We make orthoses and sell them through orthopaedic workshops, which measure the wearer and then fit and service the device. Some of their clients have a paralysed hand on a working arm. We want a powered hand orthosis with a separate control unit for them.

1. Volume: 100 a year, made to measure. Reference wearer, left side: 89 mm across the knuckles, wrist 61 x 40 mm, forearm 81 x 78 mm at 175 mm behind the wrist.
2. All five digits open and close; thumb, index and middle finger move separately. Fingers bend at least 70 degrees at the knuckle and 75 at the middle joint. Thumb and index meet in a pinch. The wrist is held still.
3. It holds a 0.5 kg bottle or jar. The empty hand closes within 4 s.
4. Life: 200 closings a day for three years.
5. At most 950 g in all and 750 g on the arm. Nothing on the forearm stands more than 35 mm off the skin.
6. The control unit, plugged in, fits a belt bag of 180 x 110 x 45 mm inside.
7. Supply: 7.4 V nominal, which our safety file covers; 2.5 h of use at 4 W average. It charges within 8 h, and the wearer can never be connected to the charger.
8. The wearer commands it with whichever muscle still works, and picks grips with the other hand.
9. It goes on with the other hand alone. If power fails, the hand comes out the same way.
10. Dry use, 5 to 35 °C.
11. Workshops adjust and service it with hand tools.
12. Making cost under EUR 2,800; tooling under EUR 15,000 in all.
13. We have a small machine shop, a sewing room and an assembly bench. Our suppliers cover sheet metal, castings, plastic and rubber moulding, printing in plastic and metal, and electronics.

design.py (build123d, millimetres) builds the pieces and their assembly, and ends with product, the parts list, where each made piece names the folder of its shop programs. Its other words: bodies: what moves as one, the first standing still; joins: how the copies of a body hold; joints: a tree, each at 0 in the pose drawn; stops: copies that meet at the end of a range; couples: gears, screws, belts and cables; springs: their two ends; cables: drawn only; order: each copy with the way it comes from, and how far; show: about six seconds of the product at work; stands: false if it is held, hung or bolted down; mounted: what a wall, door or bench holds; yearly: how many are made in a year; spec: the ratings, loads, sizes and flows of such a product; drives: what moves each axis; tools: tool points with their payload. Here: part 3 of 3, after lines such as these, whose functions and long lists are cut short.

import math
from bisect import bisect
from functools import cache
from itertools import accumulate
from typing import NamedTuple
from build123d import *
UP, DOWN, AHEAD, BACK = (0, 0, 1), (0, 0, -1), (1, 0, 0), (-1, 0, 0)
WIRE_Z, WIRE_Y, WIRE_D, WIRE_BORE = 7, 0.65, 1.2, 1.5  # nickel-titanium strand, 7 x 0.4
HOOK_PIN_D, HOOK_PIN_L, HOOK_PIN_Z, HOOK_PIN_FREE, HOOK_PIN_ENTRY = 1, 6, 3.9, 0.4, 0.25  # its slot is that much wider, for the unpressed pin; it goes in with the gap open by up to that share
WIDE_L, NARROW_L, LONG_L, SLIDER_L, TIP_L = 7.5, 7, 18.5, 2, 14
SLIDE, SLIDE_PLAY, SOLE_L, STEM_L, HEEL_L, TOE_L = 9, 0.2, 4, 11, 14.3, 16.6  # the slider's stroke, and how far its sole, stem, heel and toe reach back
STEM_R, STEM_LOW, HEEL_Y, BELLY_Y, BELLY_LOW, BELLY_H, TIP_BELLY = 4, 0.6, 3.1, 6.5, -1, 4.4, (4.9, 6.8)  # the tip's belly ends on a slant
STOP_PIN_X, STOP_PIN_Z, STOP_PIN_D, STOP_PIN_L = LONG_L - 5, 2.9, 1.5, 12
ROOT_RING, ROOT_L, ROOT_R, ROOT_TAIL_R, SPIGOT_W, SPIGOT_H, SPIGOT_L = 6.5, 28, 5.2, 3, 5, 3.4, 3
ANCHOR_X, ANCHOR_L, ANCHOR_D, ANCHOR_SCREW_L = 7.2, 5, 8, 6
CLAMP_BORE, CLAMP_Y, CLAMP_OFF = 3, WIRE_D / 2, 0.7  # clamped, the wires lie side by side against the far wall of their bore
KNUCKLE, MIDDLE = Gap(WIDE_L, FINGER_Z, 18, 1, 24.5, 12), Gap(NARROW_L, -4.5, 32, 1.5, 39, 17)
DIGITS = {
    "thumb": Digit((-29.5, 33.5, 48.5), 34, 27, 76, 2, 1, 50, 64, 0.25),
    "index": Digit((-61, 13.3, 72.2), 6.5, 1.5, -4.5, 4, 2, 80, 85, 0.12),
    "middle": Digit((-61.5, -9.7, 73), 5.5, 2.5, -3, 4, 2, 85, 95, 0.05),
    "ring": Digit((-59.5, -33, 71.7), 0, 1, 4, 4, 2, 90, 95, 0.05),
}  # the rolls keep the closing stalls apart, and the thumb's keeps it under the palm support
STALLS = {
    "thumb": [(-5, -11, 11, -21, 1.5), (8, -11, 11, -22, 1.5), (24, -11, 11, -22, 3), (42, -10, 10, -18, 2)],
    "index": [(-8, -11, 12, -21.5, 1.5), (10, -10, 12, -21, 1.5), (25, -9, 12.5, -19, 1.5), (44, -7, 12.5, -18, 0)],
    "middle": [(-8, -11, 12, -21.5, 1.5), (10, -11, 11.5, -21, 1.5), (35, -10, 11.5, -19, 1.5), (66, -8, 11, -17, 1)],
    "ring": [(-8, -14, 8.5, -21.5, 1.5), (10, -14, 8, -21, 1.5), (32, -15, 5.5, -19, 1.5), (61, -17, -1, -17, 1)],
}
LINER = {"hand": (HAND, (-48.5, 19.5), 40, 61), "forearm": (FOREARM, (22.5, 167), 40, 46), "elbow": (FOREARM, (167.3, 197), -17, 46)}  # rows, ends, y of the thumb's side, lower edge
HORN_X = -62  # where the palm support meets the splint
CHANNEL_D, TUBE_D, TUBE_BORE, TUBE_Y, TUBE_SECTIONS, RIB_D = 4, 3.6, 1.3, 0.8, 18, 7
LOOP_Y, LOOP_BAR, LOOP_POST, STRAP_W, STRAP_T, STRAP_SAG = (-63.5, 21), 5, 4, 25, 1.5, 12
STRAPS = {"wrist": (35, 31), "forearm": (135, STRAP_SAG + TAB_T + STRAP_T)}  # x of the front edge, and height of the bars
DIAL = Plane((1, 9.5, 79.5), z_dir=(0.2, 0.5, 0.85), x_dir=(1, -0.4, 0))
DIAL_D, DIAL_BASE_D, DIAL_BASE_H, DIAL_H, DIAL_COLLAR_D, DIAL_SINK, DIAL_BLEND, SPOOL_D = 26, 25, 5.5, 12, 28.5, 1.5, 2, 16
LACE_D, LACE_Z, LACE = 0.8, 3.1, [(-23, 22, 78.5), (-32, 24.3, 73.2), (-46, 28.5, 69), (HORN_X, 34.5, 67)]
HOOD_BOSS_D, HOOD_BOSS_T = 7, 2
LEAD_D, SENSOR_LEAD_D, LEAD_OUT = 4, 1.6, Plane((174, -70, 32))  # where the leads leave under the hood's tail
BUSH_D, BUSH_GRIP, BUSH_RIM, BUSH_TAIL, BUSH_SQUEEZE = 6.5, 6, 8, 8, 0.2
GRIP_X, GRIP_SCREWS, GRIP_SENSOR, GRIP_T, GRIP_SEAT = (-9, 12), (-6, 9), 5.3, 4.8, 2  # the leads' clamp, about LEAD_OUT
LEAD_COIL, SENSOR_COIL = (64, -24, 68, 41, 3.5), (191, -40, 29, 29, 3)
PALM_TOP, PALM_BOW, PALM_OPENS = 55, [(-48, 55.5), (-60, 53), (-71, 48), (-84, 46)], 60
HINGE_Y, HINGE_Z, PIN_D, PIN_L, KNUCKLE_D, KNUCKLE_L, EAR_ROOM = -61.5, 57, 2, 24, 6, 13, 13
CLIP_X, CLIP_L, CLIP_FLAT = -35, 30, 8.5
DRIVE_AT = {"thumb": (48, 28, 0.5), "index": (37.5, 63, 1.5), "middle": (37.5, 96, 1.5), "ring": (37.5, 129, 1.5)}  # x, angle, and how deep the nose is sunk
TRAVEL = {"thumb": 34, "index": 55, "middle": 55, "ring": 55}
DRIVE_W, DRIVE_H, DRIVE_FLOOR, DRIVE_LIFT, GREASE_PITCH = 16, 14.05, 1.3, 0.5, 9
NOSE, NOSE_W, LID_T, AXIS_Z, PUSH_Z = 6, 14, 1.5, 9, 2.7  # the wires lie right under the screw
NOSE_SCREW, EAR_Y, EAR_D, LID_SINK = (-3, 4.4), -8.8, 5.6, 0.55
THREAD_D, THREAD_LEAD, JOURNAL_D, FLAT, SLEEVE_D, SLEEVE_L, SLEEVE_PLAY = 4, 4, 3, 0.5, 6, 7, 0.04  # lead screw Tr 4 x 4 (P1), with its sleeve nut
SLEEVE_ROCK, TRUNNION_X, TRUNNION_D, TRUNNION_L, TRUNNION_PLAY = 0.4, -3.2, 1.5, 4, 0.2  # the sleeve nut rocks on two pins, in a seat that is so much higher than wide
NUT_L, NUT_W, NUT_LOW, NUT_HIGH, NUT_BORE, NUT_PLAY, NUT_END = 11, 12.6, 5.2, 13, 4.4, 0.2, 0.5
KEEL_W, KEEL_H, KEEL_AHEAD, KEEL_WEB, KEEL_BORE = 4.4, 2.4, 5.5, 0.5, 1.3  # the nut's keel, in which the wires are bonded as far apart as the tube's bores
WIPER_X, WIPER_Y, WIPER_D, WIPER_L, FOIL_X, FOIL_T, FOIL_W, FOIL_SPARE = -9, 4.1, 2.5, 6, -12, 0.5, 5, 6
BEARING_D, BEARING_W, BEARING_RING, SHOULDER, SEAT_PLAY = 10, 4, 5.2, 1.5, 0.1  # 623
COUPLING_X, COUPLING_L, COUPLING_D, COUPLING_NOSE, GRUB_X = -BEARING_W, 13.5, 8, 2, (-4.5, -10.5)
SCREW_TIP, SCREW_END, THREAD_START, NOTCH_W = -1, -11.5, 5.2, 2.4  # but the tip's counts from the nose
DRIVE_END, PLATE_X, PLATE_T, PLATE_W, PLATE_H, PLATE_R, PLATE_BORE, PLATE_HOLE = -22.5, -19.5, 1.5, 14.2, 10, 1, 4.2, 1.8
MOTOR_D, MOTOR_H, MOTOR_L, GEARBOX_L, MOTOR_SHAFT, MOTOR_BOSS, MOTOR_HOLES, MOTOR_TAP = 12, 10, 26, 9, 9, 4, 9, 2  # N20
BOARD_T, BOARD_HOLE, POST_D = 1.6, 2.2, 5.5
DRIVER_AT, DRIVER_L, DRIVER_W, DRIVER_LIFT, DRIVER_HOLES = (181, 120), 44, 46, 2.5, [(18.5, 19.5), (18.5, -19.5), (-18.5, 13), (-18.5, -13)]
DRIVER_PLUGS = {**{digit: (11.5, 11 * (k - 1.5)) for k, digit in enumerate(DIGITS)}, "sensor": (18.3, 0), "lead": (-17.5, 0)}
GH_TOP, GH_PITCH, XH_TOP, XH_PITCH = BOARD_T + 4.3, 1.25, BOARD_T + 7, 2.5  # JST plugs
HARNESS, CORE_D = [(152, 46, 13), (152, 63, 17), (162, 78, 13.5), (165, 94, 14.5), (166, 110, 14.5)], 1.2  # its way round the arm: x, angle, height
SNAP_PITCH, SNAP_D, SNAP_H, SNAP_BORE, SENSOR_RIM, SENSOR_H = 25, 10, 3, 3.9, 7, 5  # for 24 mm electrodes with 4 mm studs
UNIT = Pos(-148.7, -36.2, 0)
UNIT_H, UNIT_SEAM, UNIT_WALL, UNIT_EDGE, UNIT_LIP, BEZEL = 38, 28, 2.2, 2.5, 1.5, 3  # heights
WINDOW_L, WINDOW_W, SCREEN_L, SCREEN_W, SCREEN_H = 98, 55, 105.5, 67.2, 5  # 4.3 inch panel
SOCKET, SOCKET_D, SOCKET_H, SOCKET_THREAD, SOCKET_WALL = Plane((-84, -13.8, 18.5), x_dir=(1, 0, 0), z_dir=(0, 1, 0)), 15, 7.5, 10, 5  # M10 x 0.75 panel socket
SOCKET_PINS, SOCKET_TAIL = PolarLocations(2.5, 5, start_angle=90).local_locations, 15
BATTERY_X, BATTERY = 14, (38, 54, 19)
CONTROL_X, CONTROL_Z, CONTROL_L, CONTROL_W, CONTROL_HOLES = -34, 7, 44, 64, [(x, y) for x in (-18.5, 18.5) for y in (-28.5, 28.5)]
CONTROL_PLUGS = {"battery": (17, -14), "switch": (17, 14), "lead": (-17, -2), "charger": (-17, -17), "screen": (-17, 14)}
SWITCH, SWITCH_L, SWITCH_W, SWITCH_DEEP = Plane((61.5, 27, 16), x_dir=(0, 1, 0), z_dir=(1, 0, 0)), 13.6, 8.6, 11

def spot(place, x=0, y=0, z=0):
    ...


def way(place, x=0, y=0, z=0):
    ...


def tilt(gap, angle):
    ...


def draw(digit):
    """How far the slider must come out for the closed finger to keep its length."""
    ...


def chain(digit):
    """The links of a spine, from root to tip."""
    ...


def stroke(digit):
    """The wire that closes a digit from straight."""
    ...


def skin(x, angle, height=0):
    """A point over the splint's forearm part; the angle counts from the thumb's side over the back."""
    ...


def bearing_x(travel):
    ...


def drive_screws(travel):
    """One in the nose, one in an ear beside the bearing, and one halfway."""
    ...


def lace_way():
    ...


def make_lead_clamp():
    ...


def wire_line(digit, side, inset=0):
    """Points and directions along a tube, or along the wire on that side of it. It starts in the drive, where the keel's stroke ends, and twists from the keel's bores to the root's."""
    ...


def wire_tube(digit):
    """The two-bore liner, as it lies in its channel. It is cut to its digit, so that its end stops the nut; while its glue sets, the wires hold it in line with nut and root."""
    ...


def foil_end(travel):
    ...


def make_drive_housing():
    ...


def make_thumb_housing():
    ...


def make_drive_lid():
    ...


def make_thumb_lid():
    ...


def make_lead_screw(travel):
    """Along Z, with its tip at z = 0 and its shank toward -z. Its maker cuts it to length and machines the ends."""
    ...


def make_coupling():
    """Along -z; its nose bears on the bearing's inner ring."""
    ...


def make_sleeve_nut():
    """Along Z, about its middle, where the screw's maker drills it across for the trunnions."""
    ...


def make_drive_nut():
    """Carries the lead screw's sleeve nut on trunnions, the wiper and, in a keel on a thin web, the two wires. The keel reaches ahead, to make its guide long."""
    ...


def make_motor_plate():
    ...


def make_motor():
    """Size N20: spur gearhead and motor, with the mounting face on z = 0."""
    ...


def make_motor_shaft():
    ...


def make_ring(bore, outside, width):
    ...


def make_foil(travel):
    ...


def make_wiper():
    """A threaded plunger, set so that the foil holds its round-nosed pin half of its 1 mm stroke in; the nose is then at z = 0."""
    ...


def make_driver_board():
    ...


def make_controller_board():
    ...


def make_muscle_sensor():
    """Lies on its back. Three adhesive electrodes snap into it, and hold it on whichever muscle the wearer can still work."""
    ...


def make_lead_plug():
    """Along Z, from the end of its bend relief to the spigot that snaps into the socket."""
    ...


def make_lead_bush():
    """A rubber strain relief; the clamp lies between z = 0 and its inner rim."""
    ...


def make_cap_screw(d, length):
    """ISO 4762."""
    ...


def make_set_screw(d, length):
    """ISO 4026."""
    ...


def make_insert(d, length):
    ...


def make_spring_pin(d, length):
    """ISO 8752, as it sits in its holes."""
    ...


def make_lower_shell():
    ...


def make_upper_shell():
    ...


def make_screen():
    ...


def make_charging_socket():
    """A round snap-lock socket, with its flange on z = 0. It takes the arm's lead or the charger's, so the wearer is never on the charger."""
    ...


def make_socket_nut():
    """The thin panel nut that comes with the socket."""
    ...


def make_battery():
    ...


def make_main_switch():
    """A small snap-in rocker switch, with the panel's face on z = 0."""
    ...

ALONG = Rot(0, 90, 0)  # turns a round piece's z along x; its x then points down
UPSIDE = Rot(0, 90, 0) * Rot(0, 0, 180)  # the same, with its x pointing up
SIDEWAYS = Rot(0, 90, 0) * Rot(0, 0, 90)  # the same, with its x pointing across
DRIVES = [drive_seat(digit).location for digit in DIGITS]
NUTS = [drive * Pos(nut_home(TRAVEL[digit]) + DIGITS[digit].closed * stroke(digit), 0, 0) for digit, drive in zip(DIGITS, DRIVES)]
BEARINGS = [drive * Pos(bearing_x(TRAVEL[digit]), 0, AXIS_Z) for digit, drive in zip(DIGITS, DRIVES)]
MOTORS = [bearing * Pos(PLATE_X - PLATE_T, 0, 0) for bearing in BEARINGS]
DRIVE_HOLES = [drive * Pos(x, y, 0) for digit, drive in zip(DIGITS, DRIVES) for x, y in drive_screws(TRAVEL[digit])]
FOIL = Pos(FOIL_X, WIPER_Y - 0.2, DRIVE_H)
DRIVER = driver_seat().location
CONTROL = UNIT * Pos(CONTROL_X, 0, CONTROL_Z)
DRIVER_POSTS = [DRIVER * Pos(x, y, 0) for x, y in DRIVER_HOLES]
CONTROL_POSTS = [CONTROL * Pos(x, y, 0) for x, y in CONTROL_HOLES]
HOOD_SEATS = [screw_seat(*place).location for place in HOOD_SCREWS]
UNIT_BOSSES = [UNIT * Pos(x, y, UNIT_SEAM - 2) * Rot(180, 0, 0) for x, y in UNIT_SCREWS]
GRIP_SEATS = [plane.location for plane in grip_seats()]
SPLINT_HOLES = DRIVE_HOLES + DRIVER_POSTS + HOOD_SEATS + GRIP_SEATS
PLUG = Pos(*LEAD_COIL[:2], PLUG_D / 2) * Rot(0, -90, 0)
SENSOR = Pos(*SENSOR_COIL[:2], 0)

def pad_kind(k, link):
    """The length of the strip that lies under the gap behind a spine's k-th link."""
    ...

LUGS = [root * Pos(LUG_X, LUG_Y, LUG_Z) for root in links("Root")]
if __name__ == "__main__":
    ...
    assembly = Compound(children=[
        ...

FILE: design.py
        *[place * make_insert(2, 3) for place in SPLINT_HOLES + CONTROL_POSTS],  # Small insert
        Pos() * wire_tube("thumb"),  # Thumb tube-1
        Pos() * wire_tube("index"),  # Index tube-1
        Pos() * wire_tube("middle"),  # Middle tube-1
        Pos() * wire_tube("ring"),  # Ring tube-1
        DRIVES[0] * make_thumb_housing(),  # Thumb housing-1
        *[drive * make_drive_housing() for drive in DRIVES[1:]],  # Drive housing
        DRIVES[0] * make_thumb_lid(),  # Thumb lid-1
        *[drive * make_drive_lid() for drive in DRIVES[1:]],  # Drive lid
        DRIVES[0] * Pos(SCREW_TIP, 0, AXIS_Z) * UPSIDE * make_lead_screw(TRAVEL["thumb"]),  # Thumb lead screw-1
        *[drive * Pos(SCREW_TIP, 0, AXIS_Z) * UPSIDE * make_lead_screw(TRAVEL["ring"]) for drive in DRIVES[1:]],  # Lead screw
        *[bearing * Pos(COUPLING_X, 0, 0) * ALONG * make_ring(JOURNAL_D, BEARING_RING, BEARING_W) for bearing in BEARINGS],  # Bearing inner ring
        *[bearing * Pos(COUPLING_X, 0, 0) * ALONG * make_ring(BEARING_RING + 0.1, BEARING_D, BEARING_W) for bearing in BEARINGS],  # Bearing outer ring
        *[bearing * Pos(COUPLING_X, 0, 0) * UPSIDE * make_coupling() for bearing in BEARINGS],  # Coupling
        *[bearing * Pos(COUPLING_X + x, 0, COUPLING_D / 2) * make_set_screw(2, 3) for bearing in BEARINGS for x in GRUB_X],  # Coupling screw
        *[nut * make_drive_nut() for nut in NUTS],  # Drive nut
        *[nut * Pos(TRUNNION_X, 0, AXIS_Z) * ALONG * make_sleeve_nut() for nut in NUTS],  # Sleeve nut
        *[nut * Pos(TRUNNION_X, side * (THREAD_D / 2 + NUT_PLAY), AXIS_Z) * Rot(-90 * side, 0, 0) * make_spring_pin(TRUNNION_D, TRUNNION_L) for nut in NUTS for side in (1, -1)],  # Trunnion
        *[nut * Pos(WIPER_X, WIPER_Y, DRIVE_H - FOIL_T) * make_wiper() for nut in NUTS],  # Wiper
        DRIVES[0] * FOIL * make_foil(TRAVEL["thumb"]),  # Thumb potentiometer-1
        *[drive * FOIL * make_foil(TRAVEL["ring"]) for drive in DRIVES[1:]],  # Foil potentiometer
        *[motor * SIDEWAYS * make_motor_plate() for motor in MOTORS],  # Motor plate
        *[motor * SIDEWAYS * make_motor() for motor in MOTORS],  # Motor
        *[motor * UPSIDE * make_motor_shaft() for motor in MOTORS],  # Motor shaft
        *[motor * Pos(PLATE_T, side * MOTOR_HOLES / 2, 0) * ALONG * make_cap_screw(1.6, 3) for motor in MOTORS for side in (1, -1)],  # Motor screw
        *[hole * Pos(0, 0, DRIVE_H + LID_T - LID_SINK) * make_cap_screw(2, 18) for hole in DRIVE_HOLES],  # Drive screw
        SENSOR * make_muscle_sensor(),  # Muscle sensor-1
        DRIVER * make_driver_board(),  # Driver board-1
        *[post * Pos(0, 0, BOARD_T) * make_cap_screw(2, 5) for post in DRIVER_POSTS + CONTROL_POSTS],  # Board screw
        *[place * Pos(0, 0, HOOD_BOSS_T) * make_cap_screw(2, 5) for place in HOOD_SEATS],  # Hood screw
        LEAD_OUT.location * make_lead_bush(),  # Lead bush-1
        Pos() * make_lead_clamp(),  # Lead clamp-1
        *[place * Pos(0, 0, GRIP_SEAT) * make_cap_screw(2, 5) for place in GRIP_SEATS],  # Lead clamp screw
        PLUG * make_lead_plug(),  # Lead plug-1
        UNIT * make_lower_shell(),  # Lower shell-1
        UNIT * make_upper_shell(),  # Upper shell-1
        UNIT * Pos(0, 0, UNIT_H - BEZEL) * make_screen(),  # Screen-1
        UNIT * Pos(BATTERY_X, 0, UNIT_WALL) * make_battery(),  # Battery-1
        CONTROL * make_controller_board(),  # Controller board-1
        UNIT * SWITCH.location * make_main_switch(),  # Main switch-1
        UNIT * SOCKET.location * make_charging_socket(),  # Charging socket-1
        UNIT * SOCKET.offset(-SOCKET_WALL - 5).location * make_socket_nut(),  # Socket nut-1
        *[boss * Pos(0, 0, 4) * make_cap_screw(2.5, 8) for boss in UNIT_BOSSES],  # Shell screw
    ])


# ---------------------------------------------------------------- product
SHELL, SPINE, SILICONE, CASE = "#86a6d9 plastic", "#3a5a94 plastic", "#28548f rubber", "#41639f plastic"
UNIT_AWAY = 105


def made(material, finish, *names, **more):
    return {name: {"folder": name.lower().replace(" ", "_"), "material": material, "finish": finish, **more} for name in names}


def thread(male, d, pitch, start, end):
    return {"male": male, "d": d, "pitch": pitch, "from": start, "to": end}


def put(copies, place, x=0, y=0, z=1, travel=20, **more):
    """A step of the order: the copies come from that side of the place."""
    return {"put": [copies] if isinstance(copies, str) else copies, "from": way(place, x, y, z), "travel": travel, **more}


def on(body, place, point, heading):
    """A point of a cable."""
    return [body, spot(place, *point), way(place, *heading).normalized()]


def grip(*closed):
    """Where the nuts go to close each digit by that share."""
    return {digit: (share - DIGITS[digit].closed) * stroke(digit) for digit, share in zip(DIGITS, closed)}


OPEN, PINCH = grip(0, 0, 0, 0), grip(0.5, 0.46, 0.45, 0.5)
GEAR_MOTOR, DIAL_UNIT = "DC gear motor N20, 100:1, 6 V, 310 rpm free, 55 mN m at 0.6 A", "lace dial with ratchet, 26 mm"
SCREW_SET = f"lead screw Tr {THREAD_D} x {THREAD_LEAD} (P1), four starts, rolled stainless with machined ends, and its cross-drilled bronze sleeve nut"
pieces = {
    **made("PA12", SHELL, "Splint", "Hood", "Palm support", "Edge clip"),
    **made("PA12", SPINE, "Root", "Wide segment", "Long segment", "Slider", "Narrow segment", "Tip", "Finger cap", "Thumb cap"),
    **made("silicone", SILICONE, "Root pad", "Wide pad", "Long pad", "Narrow pad", "Thumb stall", "Index stall", "Middle stall", "Ring stall"),
    **made("rubber CR", "#101c30 rubber", "Palm pad"),
    **made("PA12", "dark grey plastic", "Drive housing", "Thumb housing", "Drive lid", "Thumb lid", "Lead clamp"),
    **made("PA12", CASE, "Lower shell", "Upper shell"),
    **made("felt", "black felt", "Hand pad", "Forearm pad", "Elbow pad"),
    **made("fabric", "black fabric", "Wrist strap", "Forearm strap", folder="wrist_strap"),
    **made("fabric", "black fabric", "Hook tab"),
    **made("stainless steel 304", "stainless steel", "Stall plate"),
    **made("aluminium 5052-H32", "aluminium", "Motor plate"),
    **made("FR4", "green plastic", "Driver board", "Controller board"),
    **made("brass C360", "brass", "Drive nut", "Coupling", "Wire anchor"),
    **{name: {"bought": SCREW_SET, "finish": "stainless steel", "material": "stainless steel"} for name in ("Lead screw", "Thumb lead screw")},
    "Sleeve nut": {"bought": SCREW_SET, "finish": "bronze", "material": "bronze"},
    "Motor": {"bought": GEAR_MOTOR, "finish": "steel", "grams": 9,
              "threads": [thread(False, 1.6, 0.35, [side * MOTOR_HOLES / 2, 0, 0], [side * MOTOR_HOLES / 2, 0, -MOTOR_TAP]) for side in (1, -1)]},
    "Motor shaft": {"bought": GEAR_MOTOR, "finish": "steel", "material": "steel", "grams": 0.7},
    "Bearing inner ring": {"bought": "BEARING 623"},
    "Bearing outer ring": {"bought": "BEARING 623"},
    **{name: {"bought": f"self-adhesive foil potentiometer 10 kOhm, {length} mm", "finish": "#c98a2b plastic", "grams": grams}
       for name, length, grams in (("Foil potentiometer", 55, 0.2), ("Thumb potentiometer", 35, 0.15))},
    "Wiper": {"bought": "spring plunger M2.5 x 6 with round-nosed pin, 1 mm stroke, 2 N", "finish": "steel", "material": "steel", "grams": 0.15,
              "threads": [thread(True, WIPER_D, 0.45, [0, 0, -0.5], [0, 0, -0.5 - WIPER_L])]},
    **{f"{digit.title()} tube": {"bought": f"two-bore nylon tube {TUBE_D}, bores {TUBE_BORE}", "finish": "white plastic", "material": "PA12", "flexible": True} for digit in DIGITS},
    "Dial base": {"bought": DIAL_UNIT, "finish": "black plastic", "grams": 3},
    "Dial knob": {"bought": DIAL_UNIT, "finish": "#0c1a33 plastic", "grams": 5},
    "Muscle sensor": {"bought": f"EMG sensor with amplifier and three female electrode snaps, {SNAP_PITCH} apart, 3.3 V", "finish": "grey plastic", "grams": 7},
    "Screen": {"bought": "4.3 inch TFT touch screen, 105.5 x 67.2, with its serial controller on the flex, 5 V 1 W", "finish": "#3c6ea8 plastic", "material": "glass", "grams": 60},
    "Battery": {"bought": "lithium-ion pack, two 18500 cells, 7.4 V 1700 mAh with protection, balancer and thermistor", "finish": "silver plastic", "grams": 75},
    "Main switch": {"bought": "snap-in rocker switch 15 x 10, 6 A", "finish": "black plastic", "grams": 2},
    "Charging socket": {"bought": "round snap-lock panel socket, 5 poles, 60 V 5 A, M10 x 0.75", "finish": "#0c1a33 plastic", "grams": 4,
                        "threads": [thread(True, SOCKET_THREAD, 0.75, [0, 0, 0], [0, 0, -12])]},
    "Lead plug": {"bought": "round snap-lock cable plug, 5 poles, 60 V 5 A", "finish": "black plastic", "grams": 5},
    **{name: {"bought": f"slotted spring pin ISO 8752, {d} x {length}", "finish": "stainless steel", "material": "stainless steel"}
       for name, d, length in (("Hinge pin", PIN_D, PIN_L), ("Stop pin", STOP_PIN_D, STOP_PIN_L), ("Hook pin", HOOK_PIN_D, HOOK_PIN_L), ("Trunnion", TRUNNION_D, TRUNNION_L))},
    "Lead bush": {"bought": "strain relief grommet, moulded on 4 mm cable", "finish": "black rubber", "material": "rubber"},
    **{name: {"bought": size, "finish": "stainless steel"} for name, size in {
        "Root screw": "ISO4762 M2.5x6", "Shell screw": "ISO4762 M2.5x8", "Drive screw": "ISO4762 M2x18", "Board screw": "ISO4762 M2x5",
        "Hood screw": "ISO4762 M2x5", "Lead clamp screw": "ISO4762 M2x5", "Motor screw": "ISO4762 M1.6x3", "Anchor screw": "ISO7380 M2.5x6",
        "Coupling screw": "ISO4026 M2x3"}.items()},
    "Socket nut": {"bought": "panel nut M10 x 0.75, 16 across flats", "finish": "steel", "material": "steel", "threads": [thread(False, SOCKET_THREAD, 0.75, [0, 0, 0], [0, 0, 5])]},
    "Large insert": {"bought": "INSERT M2.5x4"},
    "Small insert": {"bought": "INSERT M2x3"},
}

WORLD = Location()
bodies = {"splint": ["Splint-1"]}
joints, stops, couples, joins, springs, drives, tools, cables = [], [], [], [], [], [], [], []
order = [{"put": ["Splint-1"]}]
for k, place in enumerate(LUGS, 1):
    order.append(put(f"Large insert-{k}", place))
    joins.append([f"Large insert-{k}", "Splint-1", "press"])
for k, place in enumerate(SPLINT_HOLES, 1):
    order.append(put(f"Small insert-{k}", place))
    joins.append([f"Small insert-{k}", "Splint-1", "press"])

WIRE_STATIONS = {"Long segment": [2, LONG_L - STEM_L - 1], "Slider": [1 - STEM_L, 0], "Tip": [ANCHOR_X / 2]}  # where a link guides the wires, if not at its middle
counts = {}


def next_copy(kind):
    counts[kind] = counts.get(kind, 0) + 1
    return f"{kind}-{counts[kind]}"


for n, (digit, drive, nut) in enumerate(zip(DIGITS, DRIVES, NUTS), 1):
    closed, name = DIGITS[digit].closed, digit.title()
    one, two = (lambda kind: f"{kind}-{n}"), (lambda kind: [f"{kind}-{2 * n - 1}", f"{kind}-{2 * n}"])
    span = lambda full: [-closed * full, (1 - closed) * full]

    # The drive: 55 mN m on the greased screw, at 70 %, less 12 % for the nut's guides, push the wires with 50 N. The nut runs at 20 mm/s, and at 13 under that force.
    # The wires lie 6.3 mm under the screw. The sleeve nut rocks on its trunnions, so that their moment goes to the keel's nose and the lid's guide, and none to the thread.
    # Without power, the friction in gear motor, screw and tracks keeps a digit where it is. The hand then comes free by dial and straps, and slips out of the stalls.
    housing, lid, screw, foil = [next_copy(kinds[digit != "thumb"]) for kinds in (
        ("Thumb housing", "Drive housing"), ("Thumb lid", "Drive lid"), ("Thumb lead screw", "Lead screw"), ("Thumb potentiometer", "Foil potentiometer"))]
    bodies[f"{digit} nut"] = [one("Drive nut"), one("Sleeve nut"), *two("Trunnion"), one("Wiper")]
    bodies[f"{digit} screw"] = [screw, one("Bearing inner ring"), one("Coupling"), one("Motor shaft"), *two("Coupling screw")]
    joints += [{"name": digit, "type": "slide", "on": "splint", "moves": f"{digit} nut", "at": spot(nut, -NUT_L / 2, 0, AXIS_Z), "axis": way(drive, 1),
                "range": span(stroke(digit)), "lifted": True},
               {"name": f"{digit} motor", "type": "hinge", "on": "splint", "moves": f"{digit} screw", "at": spot(BEARINGS[n - 1]), "axis": way(drive, 1)}]
    couples.append({"follows": f"{digit} motor", "drive": digit, "ratio": -360 / THREAD_LEAD, "between": [screw, one("Sleeve nut")], "unit": True})
    stops.append({"joint": digit, "at": span(stroke(digit))[1], "between": [one("Drive nut"), f"{name} tube-1"]})
    drives.append({"joint": digit, "by": [one("Motor"), one("Motor shaft")], "rated": 50, "peak": 58, "speed": 20})
    joins += [[foil, lid, "glue"], [f"{name} tube-1", "Splint-1", "glue"], *[[pin, one("Drive nut"), "press"] for pin in two("Trunnion")]]
    locked = [(one("Wiper"), "Drive nut"), *[(grub, "Coupling") for grub in two("Coupling screw")], *[(bolt, "Motor") for bolt in two("Motor screw")]]
    joins += [[copy, one(kind), "glue"] for copy, kind in locked]  # retaining compound and thread locker
    order += [
        {"group": f"{digit} motor", "steps": [{"put": [one("Motor"), one("Motor shaft")]}, put(one("Motor plate"), drive, 1, 0, 0), put(two("Motor screw"), drive, 1, 0, 0)]},
        {"group": f"{digit} nut", "steps": [{"put": [one("Drive nut")]}, put(one("Sleeve nut"), drive, 1, 0, 0),
                                            *[put(pin, drive, 0, side, 0) for pin, side in zip(two("Trunnion"), (1, -1))], put(one("Wiper"), drive, z=-1)]},
        {"group": f"{digit} spindle", "steps": [{"put": [screw]}, put(f"@{digit} nut", drive, 1, 0, 0, TRAVEL[digit] + 2 * NUT_L),
                                                put([one("Bearing inner ring"), one("Bearing outer ring")], drive, -1, 0, 0),
                                                put(one("Coupling"), drive, -1, 0, 0), put(f"@{digit} motor", drive, -1, 0, 0), put(two("Coupling screw"), drive)]},
        {"group": f"{digit} lid", "steps": [{"put": [lid]}, put(foil, drive, z=-1)]},
        put(housing, drive), put(f"@{digit} spindle", drive), {"put": [f"{name} tube-1"], "in_place": "threaded"}]

    # The gaps open only as they tilt, and with the slider they lengthen the spine by the 20 to 32 mm that the back of a closing finger gains.
    # At every bend the hooks and tongues take back the wires' push in their curved tracks. Against a blocked finger only the slider comes out, as far as its stop pin.
    # The silicone, 35 Shore A, stretches with 15 to 25 N at full bend and draws gaps and slider shut again.
    # The wires lie 17 mm from the knuckle's axis: after the friction in the tracks, 50 N give about 0.5 N m there, and 0.4 at the middle joint.
    root, *rest = chain(digit)
    copy, body, strip, route = next_copy("Root"), "splint", [], []
    hooked = []  # from the tip back: each link is turned onto the one before it, and their pin is pressed in through its flank
    for k, link in enumerate(rest, 1):
        behind, carrier, copy, pad, gap = copy, body, next_copy(link.kind), next_copy(pad_kind(k, link)), link.gap
        body = f"{digit} link {k}"
        bodies[body] = [copy]
        bodies[carrier].append(pad)
        if gap:
            joint = {"name": f"{digit} knuckle {k}" if gap == KNUCKLE else f"{digit} middle joint {k - DIGITS[digit].wide - 2}", "type": "hinge", "on": carrier, "moves": body,
                     "at": spot(link.place, z=gap.centre), "axis": way(link.place, 0, 1), "range": span(link.bend)}
            if gap == KNUCKLE:  # it turns well under the strip, which stretches across it
                halfway = link.place * tilt(gap, -link.bend * closed / 2)
                springs.append({"copy": pad, "from": [carrier, spot(halfway, -gap.pitch / 2, z=BELLY_LOW)], "to": [body, spot(halfway, gap.pitch / 2, z=BELLY_LOW)]})
            else:
                joint["flexes"] = pad
            pin, apart = next_copy("Hook pin"), gap.sweep + 2
            bodies[body].append(pin)
            joins += [[pad, copy, "snap"], [pin, copy, "press"]]
            hooked[:0] = [{"put": [behind], "turn": {"at": joint["at"], "axis": joint["axis"], "angle": link.bend * closed - apart}, "path": [way(link.place * tilt(gap, -apart / 2), -16)]},
                          put(pin, link.place, 0, 1, 0)]
        else:
            joint = {"name": f"{digit} slider", "type": "slide", "on": carrier, "moves": body, "at": spot(link.place, -STEM_L / 2, 0, WIRE_Z), "axis": way(link.place, 1),
                     "range": [-closed * draw(digit), SLIDE - closed * draw(digit)]}
            bodies[carrier].append(one("Stop pin"))
            joins.append([one("Stop pin"), behind, "press"])
            stops.append({"joint": joint["name"], "at": joint["range"][1], "between": [copy, one("Stop pin")]})
            springs.append({"copy": pad, "from": [carrier, spot(rest[k - 2].place, WIDE_L / 2, z=BELLY_LOW)], "to": [body, spot(link.place, SLIDER_L - NARROW_L / 2, z=BELLY_LOW)]})
            hooked[:0] = [put(behind, link.place, -1, 0, 0, TOE_L + 3), put(one("Stop pin"), link.place, 0, 1, 0)]
        joints.append(joint)
        joins.append([pad, behind, "snap" if strip else "glue"])
        if strip and rest[k - 2].gap == MIDDLE:
            joins.append([pad, strip[-1]["put"][0], "glue"])
        couples.append({"follows": joint["name"], "drive": digit, "ratio": (link.bend or draw(digit)) / stroke(digit), "cable": True})
        strip.append(put(pad, link.place, z=-1, travel=12))
        route += [(body, link.place, x) for x in WIRE_STATIONS.get(link.kind, [link.length / 2])]

    # The anchor screw pinches the wires and, with its plate, clamps the stall's roof. Its key goes in through the stall's floor.
    tip, tip_cap = link.place, "Thumb cap-1" if digit == "thumb" else next_copy("Finger cap")
    bodies[body] += [tip_cap, one("Wire anchor"), one("Anchor screw"), one("Stall plate"), f"{name} stall-1"]
    joins += [[tip_cap, copy, "glue"], [f"{name} stall-1", copy, "snap"], [f"{name} stall-1", pad, "glue"]]
    tools.append({"on": f"{name} stall-1", "at": spot(tip, TIP_L, 0, STALLS[digit][1][3]), "payload_kg": 0.15})
    through_mouth = [way(tip, z=-14), way(tip, -24), way(tip, z=-20)]
    order += [{"group": f"{digit} spine", "steps": [{"put": [copy]}, *hooked, put(one("Wire anchor"), tip, z=-1), put(tip_cap, tip, 1, 0, 0), *strip, put(f"{name} stall-1", tip, z=-1),
                                                    {"put": [one("Stall plate")], "path": through_mouth}, {"put": [one("Anchor screw")], "path": through_mouth}]},
              {"put": [f"@{digit} spine"], "path": [way(root.place, SPIGOT_L + 1), way(root.place, z=25)]}, put(one("Root screw"), root.place),
              put(f"@{digit} lid", drive), put([next_copy("Drive screw") for _ in drive_screws(TRAVEL[digit])], drive, travel=25)]

    # Two nickel-titanium strands, bonded in the nut's keel and clamped in the tip's anchor. Round the tightest gap their filaments stretch by under 2 %.
    for side in (1, -1):
        y = side * WIRE_Y
        cables.append({"d": WIRE_D, "finish": "steel", "through": [
            *[on(f"{digit} nut", nut, (x, side * TUBE_Y, PUSH_Z), AHEAD) for x in (0.5 - NUT_L, KEEL_AHEAD - 0.5)],
            *[["splint", point, heading] for point, heading in wire_line(digit, side)], on("splint", root.place, (-1, y, WIRE_Z), (1, 0, 0)),
            *[on(carrier, place, (x, y, WIRE_Z), (1, 0, 0)) for carrier, place, x in route], *[on(body, tip, (x, side * CLAMP_Y, WIRE_Z), (1, 0, 0)) for x in (ANCHOR_X + 1.5, TIP_L - 0.2)]]})

# The lace draws the palm support's horn against the splint; it swings past the open thumb.
HORN_REACH = math.dist(LACE[-1][1:], (HINGE_Y, HINGE_Z))
LACE_TURN = PALM_OPENS * HORN_REACH / (SPOOL_D / 2)
bodies.update({"palm support": ["Palm support-1", "Palm pad-1"], "dial": ["Dial knob-1"]})
joints += [{"name": "dial", "type": "hinge", "on": "splint", "moves": "dial", "at": spot(DIAL.location, z=DIAL_BASE_H / 2), "axis": DIAL.z_dir, "range": [0, LACE_TURN],
            "after": {"thumb": OPEN["thumb"]}, "lifted": True, "holds_by": ["Dial knob-1", "Dial base-1"]},
           {"name": "palm support", "type": "hinge", "on": "splint", "moves": "palm support", "at": [CLIP_X, HINGE_Y, HINGE_Z], "axis": [-1, 0, 0], "range": [0, PALM_OPENS], "lifted": True}]
stops.append({"joint": "palm support", "at": 0, "between": ["Palm support-1", "Splint-1"]})
couples.append({"follows": "palm support", "drive": "dial", "ratio": PALM_OPENS / LACE_TURN, "cable": True})
cables.append({"d": LACE_D, "finish": "black plastic", "through": [
    on("dial", DIAL.location, (-SPOOL_D / 2, 0, LACE_Z), BACK), on("splint", DIAL.location, (-DIAL_BASE_D / 2 - 2, 0, LACE_Z), BACK),
    *[["splint", lace_way() @ t, lace_way() % t] for t in (0, 0.5, 0.97)], on("palm support", WORLD, (HORN_X - 5, *LACE[-1][1:]), BACK)]})
joins += [["Dial base-1", "Splint-1", "glue"], ["Edge clip-1", "Splint-1", "snap"], ["Hinge pin-1", "Edge clip-1", "press"],
          *[[f"{length.title()} pad-1", "Splint-1", "glue"] for length in LINER], ["Palm pad-1", "Palm support-1", "glue"],
          *[[f"{strap.title()} strap-1", "Splint-1", "tie"] for strap in STRAPS],  # each is sewn to itself round one bar, and looped round the other
          *[[f"Hook tab-{k}", f"{strap.title()} strap-1", "sew"] for k, strap in enumerate(STRAPS, 1)]]
order += [*[put(f"{length.title()} pad-1", WORLD, z=-1, travel=60) for length in LINER], put("Driver board-1", DRIVER), put([f"Board screw-{k}" for k in range(1, 5)], DRIVER),
          *[put(copies, WORLD, 0, -1, 0) for copies in ("Lead bush-1", "Lead clamp-1", ["Lead clamp screw-1", "Lead clamp screw-2"])],
          put(["Dial base-1", "Dial knob-1"], DIAL.location), put("Edge clip-1", WORLD, 1, 0, 0, 30),
          {"group": "palm support", "steps": [{"put": ["Palm support-1"]}, put("Palm pad-1", WORLD, travel=35)]}, put("@palm support", WORLD, z=-1, travel=50), put("Hinge pin-1", WORLD, 1, 0, 0, 30),
          *[{"put": [f"{strap.title()} strap-1"], "in_place": "threaded"} for strap in STRAPS], put(["Hook tab-1", "Hook tab-2"], WORLD, 1, 0, 0, STRAP_W + 5),
          {"put": ["Hood-1"], "path": [[0, 0, 32], [0, -6, 0], [0, 0, 45]]}, *[put(f"Hood screw-{k}", place) for k, place in enumerate(HOOD_SEATS, 1)],
          put("Muscle sensor-1", WORLD, 1, 0, 0, 50), put("Lead plug-1", WORLD, 0, 1, 0, 80)]

unit_inserts, shell_inserts = [f"Small insert-{len(SPLINT_HOLES) + k}" for k in range(1, 5)], [f"Large insert-{k}" for k in range(5, 9)]
unit_screws, shell_screws = [f"Board screw-{k}" for k in range(5, 9)], [f"Shell screw-{k}" for k in range(1, 5)]
bodies["control unit"] = ["Lower shell-1", "Upper shell-1", "Screen-1", "Battery-1", "Controller board-1", "Main switch-1", "Charging socket-1", "Socket nut-1",
                          *unit_inserts, *shell_inserts, *unit_screws, *shell_screws]
joints.append({"name": "control unit", "type": "slide", "on": "splint", "moves": "control unit", "at": spot(UNIT, z=UNIT_H), "axis": [0, -1, 0], "range": [0, UNIT_AWAY], "loose": True})
joins += [*[[copy, "Lower shell-1", "press"] for copy in unit_inserts], *[[copy, "Upper shell-1", "press"] for copy in shell_inserts], ["Screen-1", "Upper shell-1", "glue"],
          ["Main switch-1", "Lower shell-1", "snap"], ["Battery-1", "Lower shell-1", "glue"]]  # the battery on pull-tab tape
order += [{"group": "lid", "steps": [{"put": ["Upper shell-1"]}, put(shell_inserts, WORLD, z=-1), put("Screen-1", WORLD, z=-1)]},
          {"group": "control unit", "steps": [{"put": ["Lower shell-1"]}, put(unit_inserts, WORLD), put("Socket nut-1", WORLD), put("Charging socket-1", WORLD, 0, 1, 0),
                                              put("Main switch-1", WORLD, 1, 0, 0),
                                              put(["Battery-1", "Controller board-1"], WORLD, travel=25), put(unit_screws, WORLD), put("@lid", WORLD), put(shell_screws, WORLD, z=-1, travel=25)]},
          put("@control unit", WORLD, 0, -1, 0, UNIT_AWAY)]

#   7.4 V, 3 A: battery > fuse > main switch, which is also the stop > socket > plug and four-core lead > two DRV8848 double bridges on the driver board
#   15 V, 0.3 A: the socket's fifth pole, with the adapter in the lead's place > fuse > LT3652 charger, which watches the thermistor > battery, at 0.3 A for 6.5 h of its timer's 9.7
#     The charger starts from 11.7 V, 3.3 over the full pack; an adapter that is 5 % low gives it 13.8 behind fuse and diode
#   5 V, 0.3 A: the adapter through a diode, or without it the main switch through a transistor > step-down module > screen, and > 3.3 V regulator > controller
#   3.3 V, 50 mA: regulator on the driver board > controller, potentiometers, muscle sensor
# Each motor has one bridge, which chops at 0.7 A by itself and sleeps until the controller wakes it.
# The motor shares a five-pole plug with its potentiometer, which has an analogue input; so has the muscle sensor.
def cable(d, finish, body, place, *points):
    """A cable that stays on one body; each point is a spot and a heading on the place."""
    return {"d": d, "finish": finish, "through": [on(body, place, *point) for point in points]}


def over_arm(x, angle, height):
    """A point of a cable that runs round the arm toward the little finger's side."""
    return ["splint", skin(x, angle, height), (skin(x, angle + 1, height) - skin(x, angle - 1, height)).normalized()]


POLES = {1: "red plastic", -1: "black plastic"}
CORES = [*POLES.values(), "white plastic", "green plastic"]

for digit, drive in zip(DIGITS, DRIVES):
    (x, y), rear, foil = DRIVER_PLUGS[digit], bearing_x(TRAVEL[digit]), foil_end(TRAVEL[digit])
    side, end = DRIVE_W / 2 + 0.9, rear + PLATE_X - PLATE_T - MOTOR_L
    starts = [*[(finish, [((end, 2 * pole, AXIS_Z + 3), (-1, 0, 0.5))]) for pole, finish in POLES.items()],
              ("yellow plastic", [((foil + 1.5, side - 3, DRIVE_H - 0.55), (0, 1, 0)), ((foil, side + 0.6, DRIVE_H - 3), (-0.5, 0, -1)),
                                  ((rear - 10, side, AXIS_Z - 2), BACK), ((end + 3, side - 1, AXIS_Z + 2), (-1, 0, 0.3))])]
    for k, ((finish, points), pin) in enumerate(zip(starts, (1, 2, 4))):  # the motor's two leads, and the potentiometer's three-core ribbon on pins 3 to 5
        pole = y + (3 - pin) * GH_PITCH
        run = cable(0.9, finish, "splint", drive, *points)
        run["through"] += [over_arm(along - k, angle, height + k / 2) for along, angle, height in HARNESS if DRIVE_AT[digit][1] + 12 < angle < DRIVER_AT[1] + y - 8]
        run["through"] += [on("splint", DRIVER, (x + 2.5, pole, GH_TOP + 3.5), BACK), on("splint", DRIVER, (x, pole, GH_TOP), DOWN)]
        cables.append(run)


def coil(x, y, a, b, turns, d, start):
    for k in range(round(8 * turns) + 1):
        angle, less = math.radians(start - 45 * k), (d + 0.3) * k / 8
        c, s = math.cos(angle), math.sin(angle)
        yield on("splint", WORLD, (x + (a - less) * c, y + (b - less) * s, d / 2 + 0.05), ((a - less) * s, (less - b) * c, 0))


# The sensor's lead, 0.6 m long, reaches any muscle of arm or shoulder.
x, y = DRIVER_PLUGS["sensor"]
cables.append({"d": SENSOR_LEAD_D, "finish": "grey plastic", "through": [
    on("splint", DRIVER, (x, y, GH_TOP), (0, 0.3, 1)), on("splint", DRIVER, (x - 2, y + 8, GH_TOP + 5), (-0.4, 1, 0)), on("splint", DRIVER, (x - 12, y + 20, GH_TOP + 1), (-0.7, 1, -0.3)),
    over_arm(LEAD_OUT.origin.X + GRIP_SENSOR + 2, 168, 5), *[on("splint", LEAD_OUT.location, (GRIP_SENSOR, 0, z), DOWN) for z in (BUSH_GRIP + 2, -BUSH_TAIL - 8)],
    *coil(*SENSOR_COIL, SENSOR_LEAD_D, 225), on("splint", SENSOR, (-SNAP_PITCH / math.sqrt(12) - SENSOR_RIM, 0, SENSOR_H / 2), (1, 0.5, 0))]})

# The lead, 1.2 m long, reaches a belt or pocket. Its cores carry 7.4 V, ground and the serial line.
x, y = DRIVER_PLUGS["lead"]
JACKET = (x + 7, y + 17, 7.5)
cables += [cable(CORE_D, finish, "splint", DRIVER, ((x, y + (1.5 - k) * XH_PITCH, XH_TOP), (0, 0.5, 1)),
                 ((JACKET[0] + k % 2 * CORE_D - 0.6, JACKET[1], JACKET[2] + k // 2 * CORE_D - 0.6), (0.2, 1, -0.25))) for k, finish in enumerate(CORES)]
cables.append({"d": LEAD_D, "finish": "black rubber", "through": [
    on("splint", DRIVER, JACKET, (0.2, 1, -0.25)), over_arm(LEAD_OUT.origin.X + 3, 157, 11), *[on("splint", LEAD_OUT.location, (0, 0, z), DOWN) for z in (BUSH_GRIP + 2, -BUSH_TAIL - 6)],
    on("splint", WORLD, (LEAD_OUT.origin.X - 18, LEAD_OUT.origin.Y + 2, LEAD_D / 2 + 0.05), (-1, 0.1, 0)), *coil(*LEAD_COIL, LEAD_D, 270),
    on("splint", PLUG, (-2, 13, -13), (0.1, -1, 0)), on("splint", PLUG, (0, 0, 0), UP)]})


def to_controller(plug, pin, finish, *points):
    """A wire in the control unit, which ends in one pole of a plug."""
    x, y = CONTROL_PLUGS[plug]
    return cable(CORE_D, finish, "control unit", UNIT, *points, ((CONTROL_X + x, y + pin * XH_PITCH, CONTROL_Z + XH_TOP), DOWN))


top = UNIT_WALL + BATTERY[2]
cables += [to_controller("switch", pole / 2, "red plastic", (spot(SWITCH.location, pole * 2.5, 0, -SWITCH_DEEP - 4), BACK),
                         *[((x, y + pole, top + 3), (-1, -0.3, 0)) for x, y in ((28, 25), (-8, 16))]) for pole in POLES]
for k, (plug, pin, pole, finish) in enumerate([*[("lead", 1.5 - k, k, finish) for k, finish in enumerate(CORES)], ("charger", 0.5, 4, "orange plastic"), ("charger", -0.5, 1, POLES[-1])]):
    tail, level = spot(SOCKET.location * SOCKET_PINS[pole], z=-SOCKET_TAIL), 25 - 1.4 * k
    cables.append(to_controller(plug, pin, finish, (tail, (0.3, -1, 0)), ((-75, -34, level), AHEAD), ((-60, CONTROL_PLUGS[plug][1] + pin * XH_PITCH - 6, level + 2), (1, 1.2, 0))))
under = UNIT_H - BEZEL - SCREEN_H
cables += [*[to_controller("battery", pin, finish, ((BATTERY_X - 10, CONTROL_PLUGS["battery"][1] + pin * XH_PITCH, top), (-1, 0, 0.7)))
             for pin, finish in zip((1, 0, -1), CORES)],  # plus, minus, thermistor
           to_controller("screen", 0, "grey plastic", ((10, -10, under), (1, 0, -0.3)), ((32, 0, under - 2.5), (0, 1, 0)), ((10, 10, under - 2.5), BACK),
                         ((-40, CONTROL_PLUGS["screen"][1], under - 4), (-1, 0, -0.2)))]  # four-core ribbon, long enough to lay the lid beside the case

product = {
    "name": "Powered hand orthosis with control unit",
    "yearly": 100,
    "pieces": pieces,
    "bodies": bodies,
    "joins": joins,
    "joints": joints,
    "couples": couples,
    "springs": springs,
    "stops": stops,
    "drives": drives,
    "tools": tools,
    "cables": cables,
    "order": order,
    "stands": False,
    "mounted": ["Splint-1"],  # it is worn on the forearm
    "show": [{"move": {"control unit": UNIT_AWAY, **OPEN}, "seconds": 1.1}, *[{"move": move, "seconds": 2.6, "steady": True} for move in (PINCH, OPEN)]],
    "spec": {"grams": 860, "volts": 7.4, "watts": 4, "run_hours": 2.5},
}
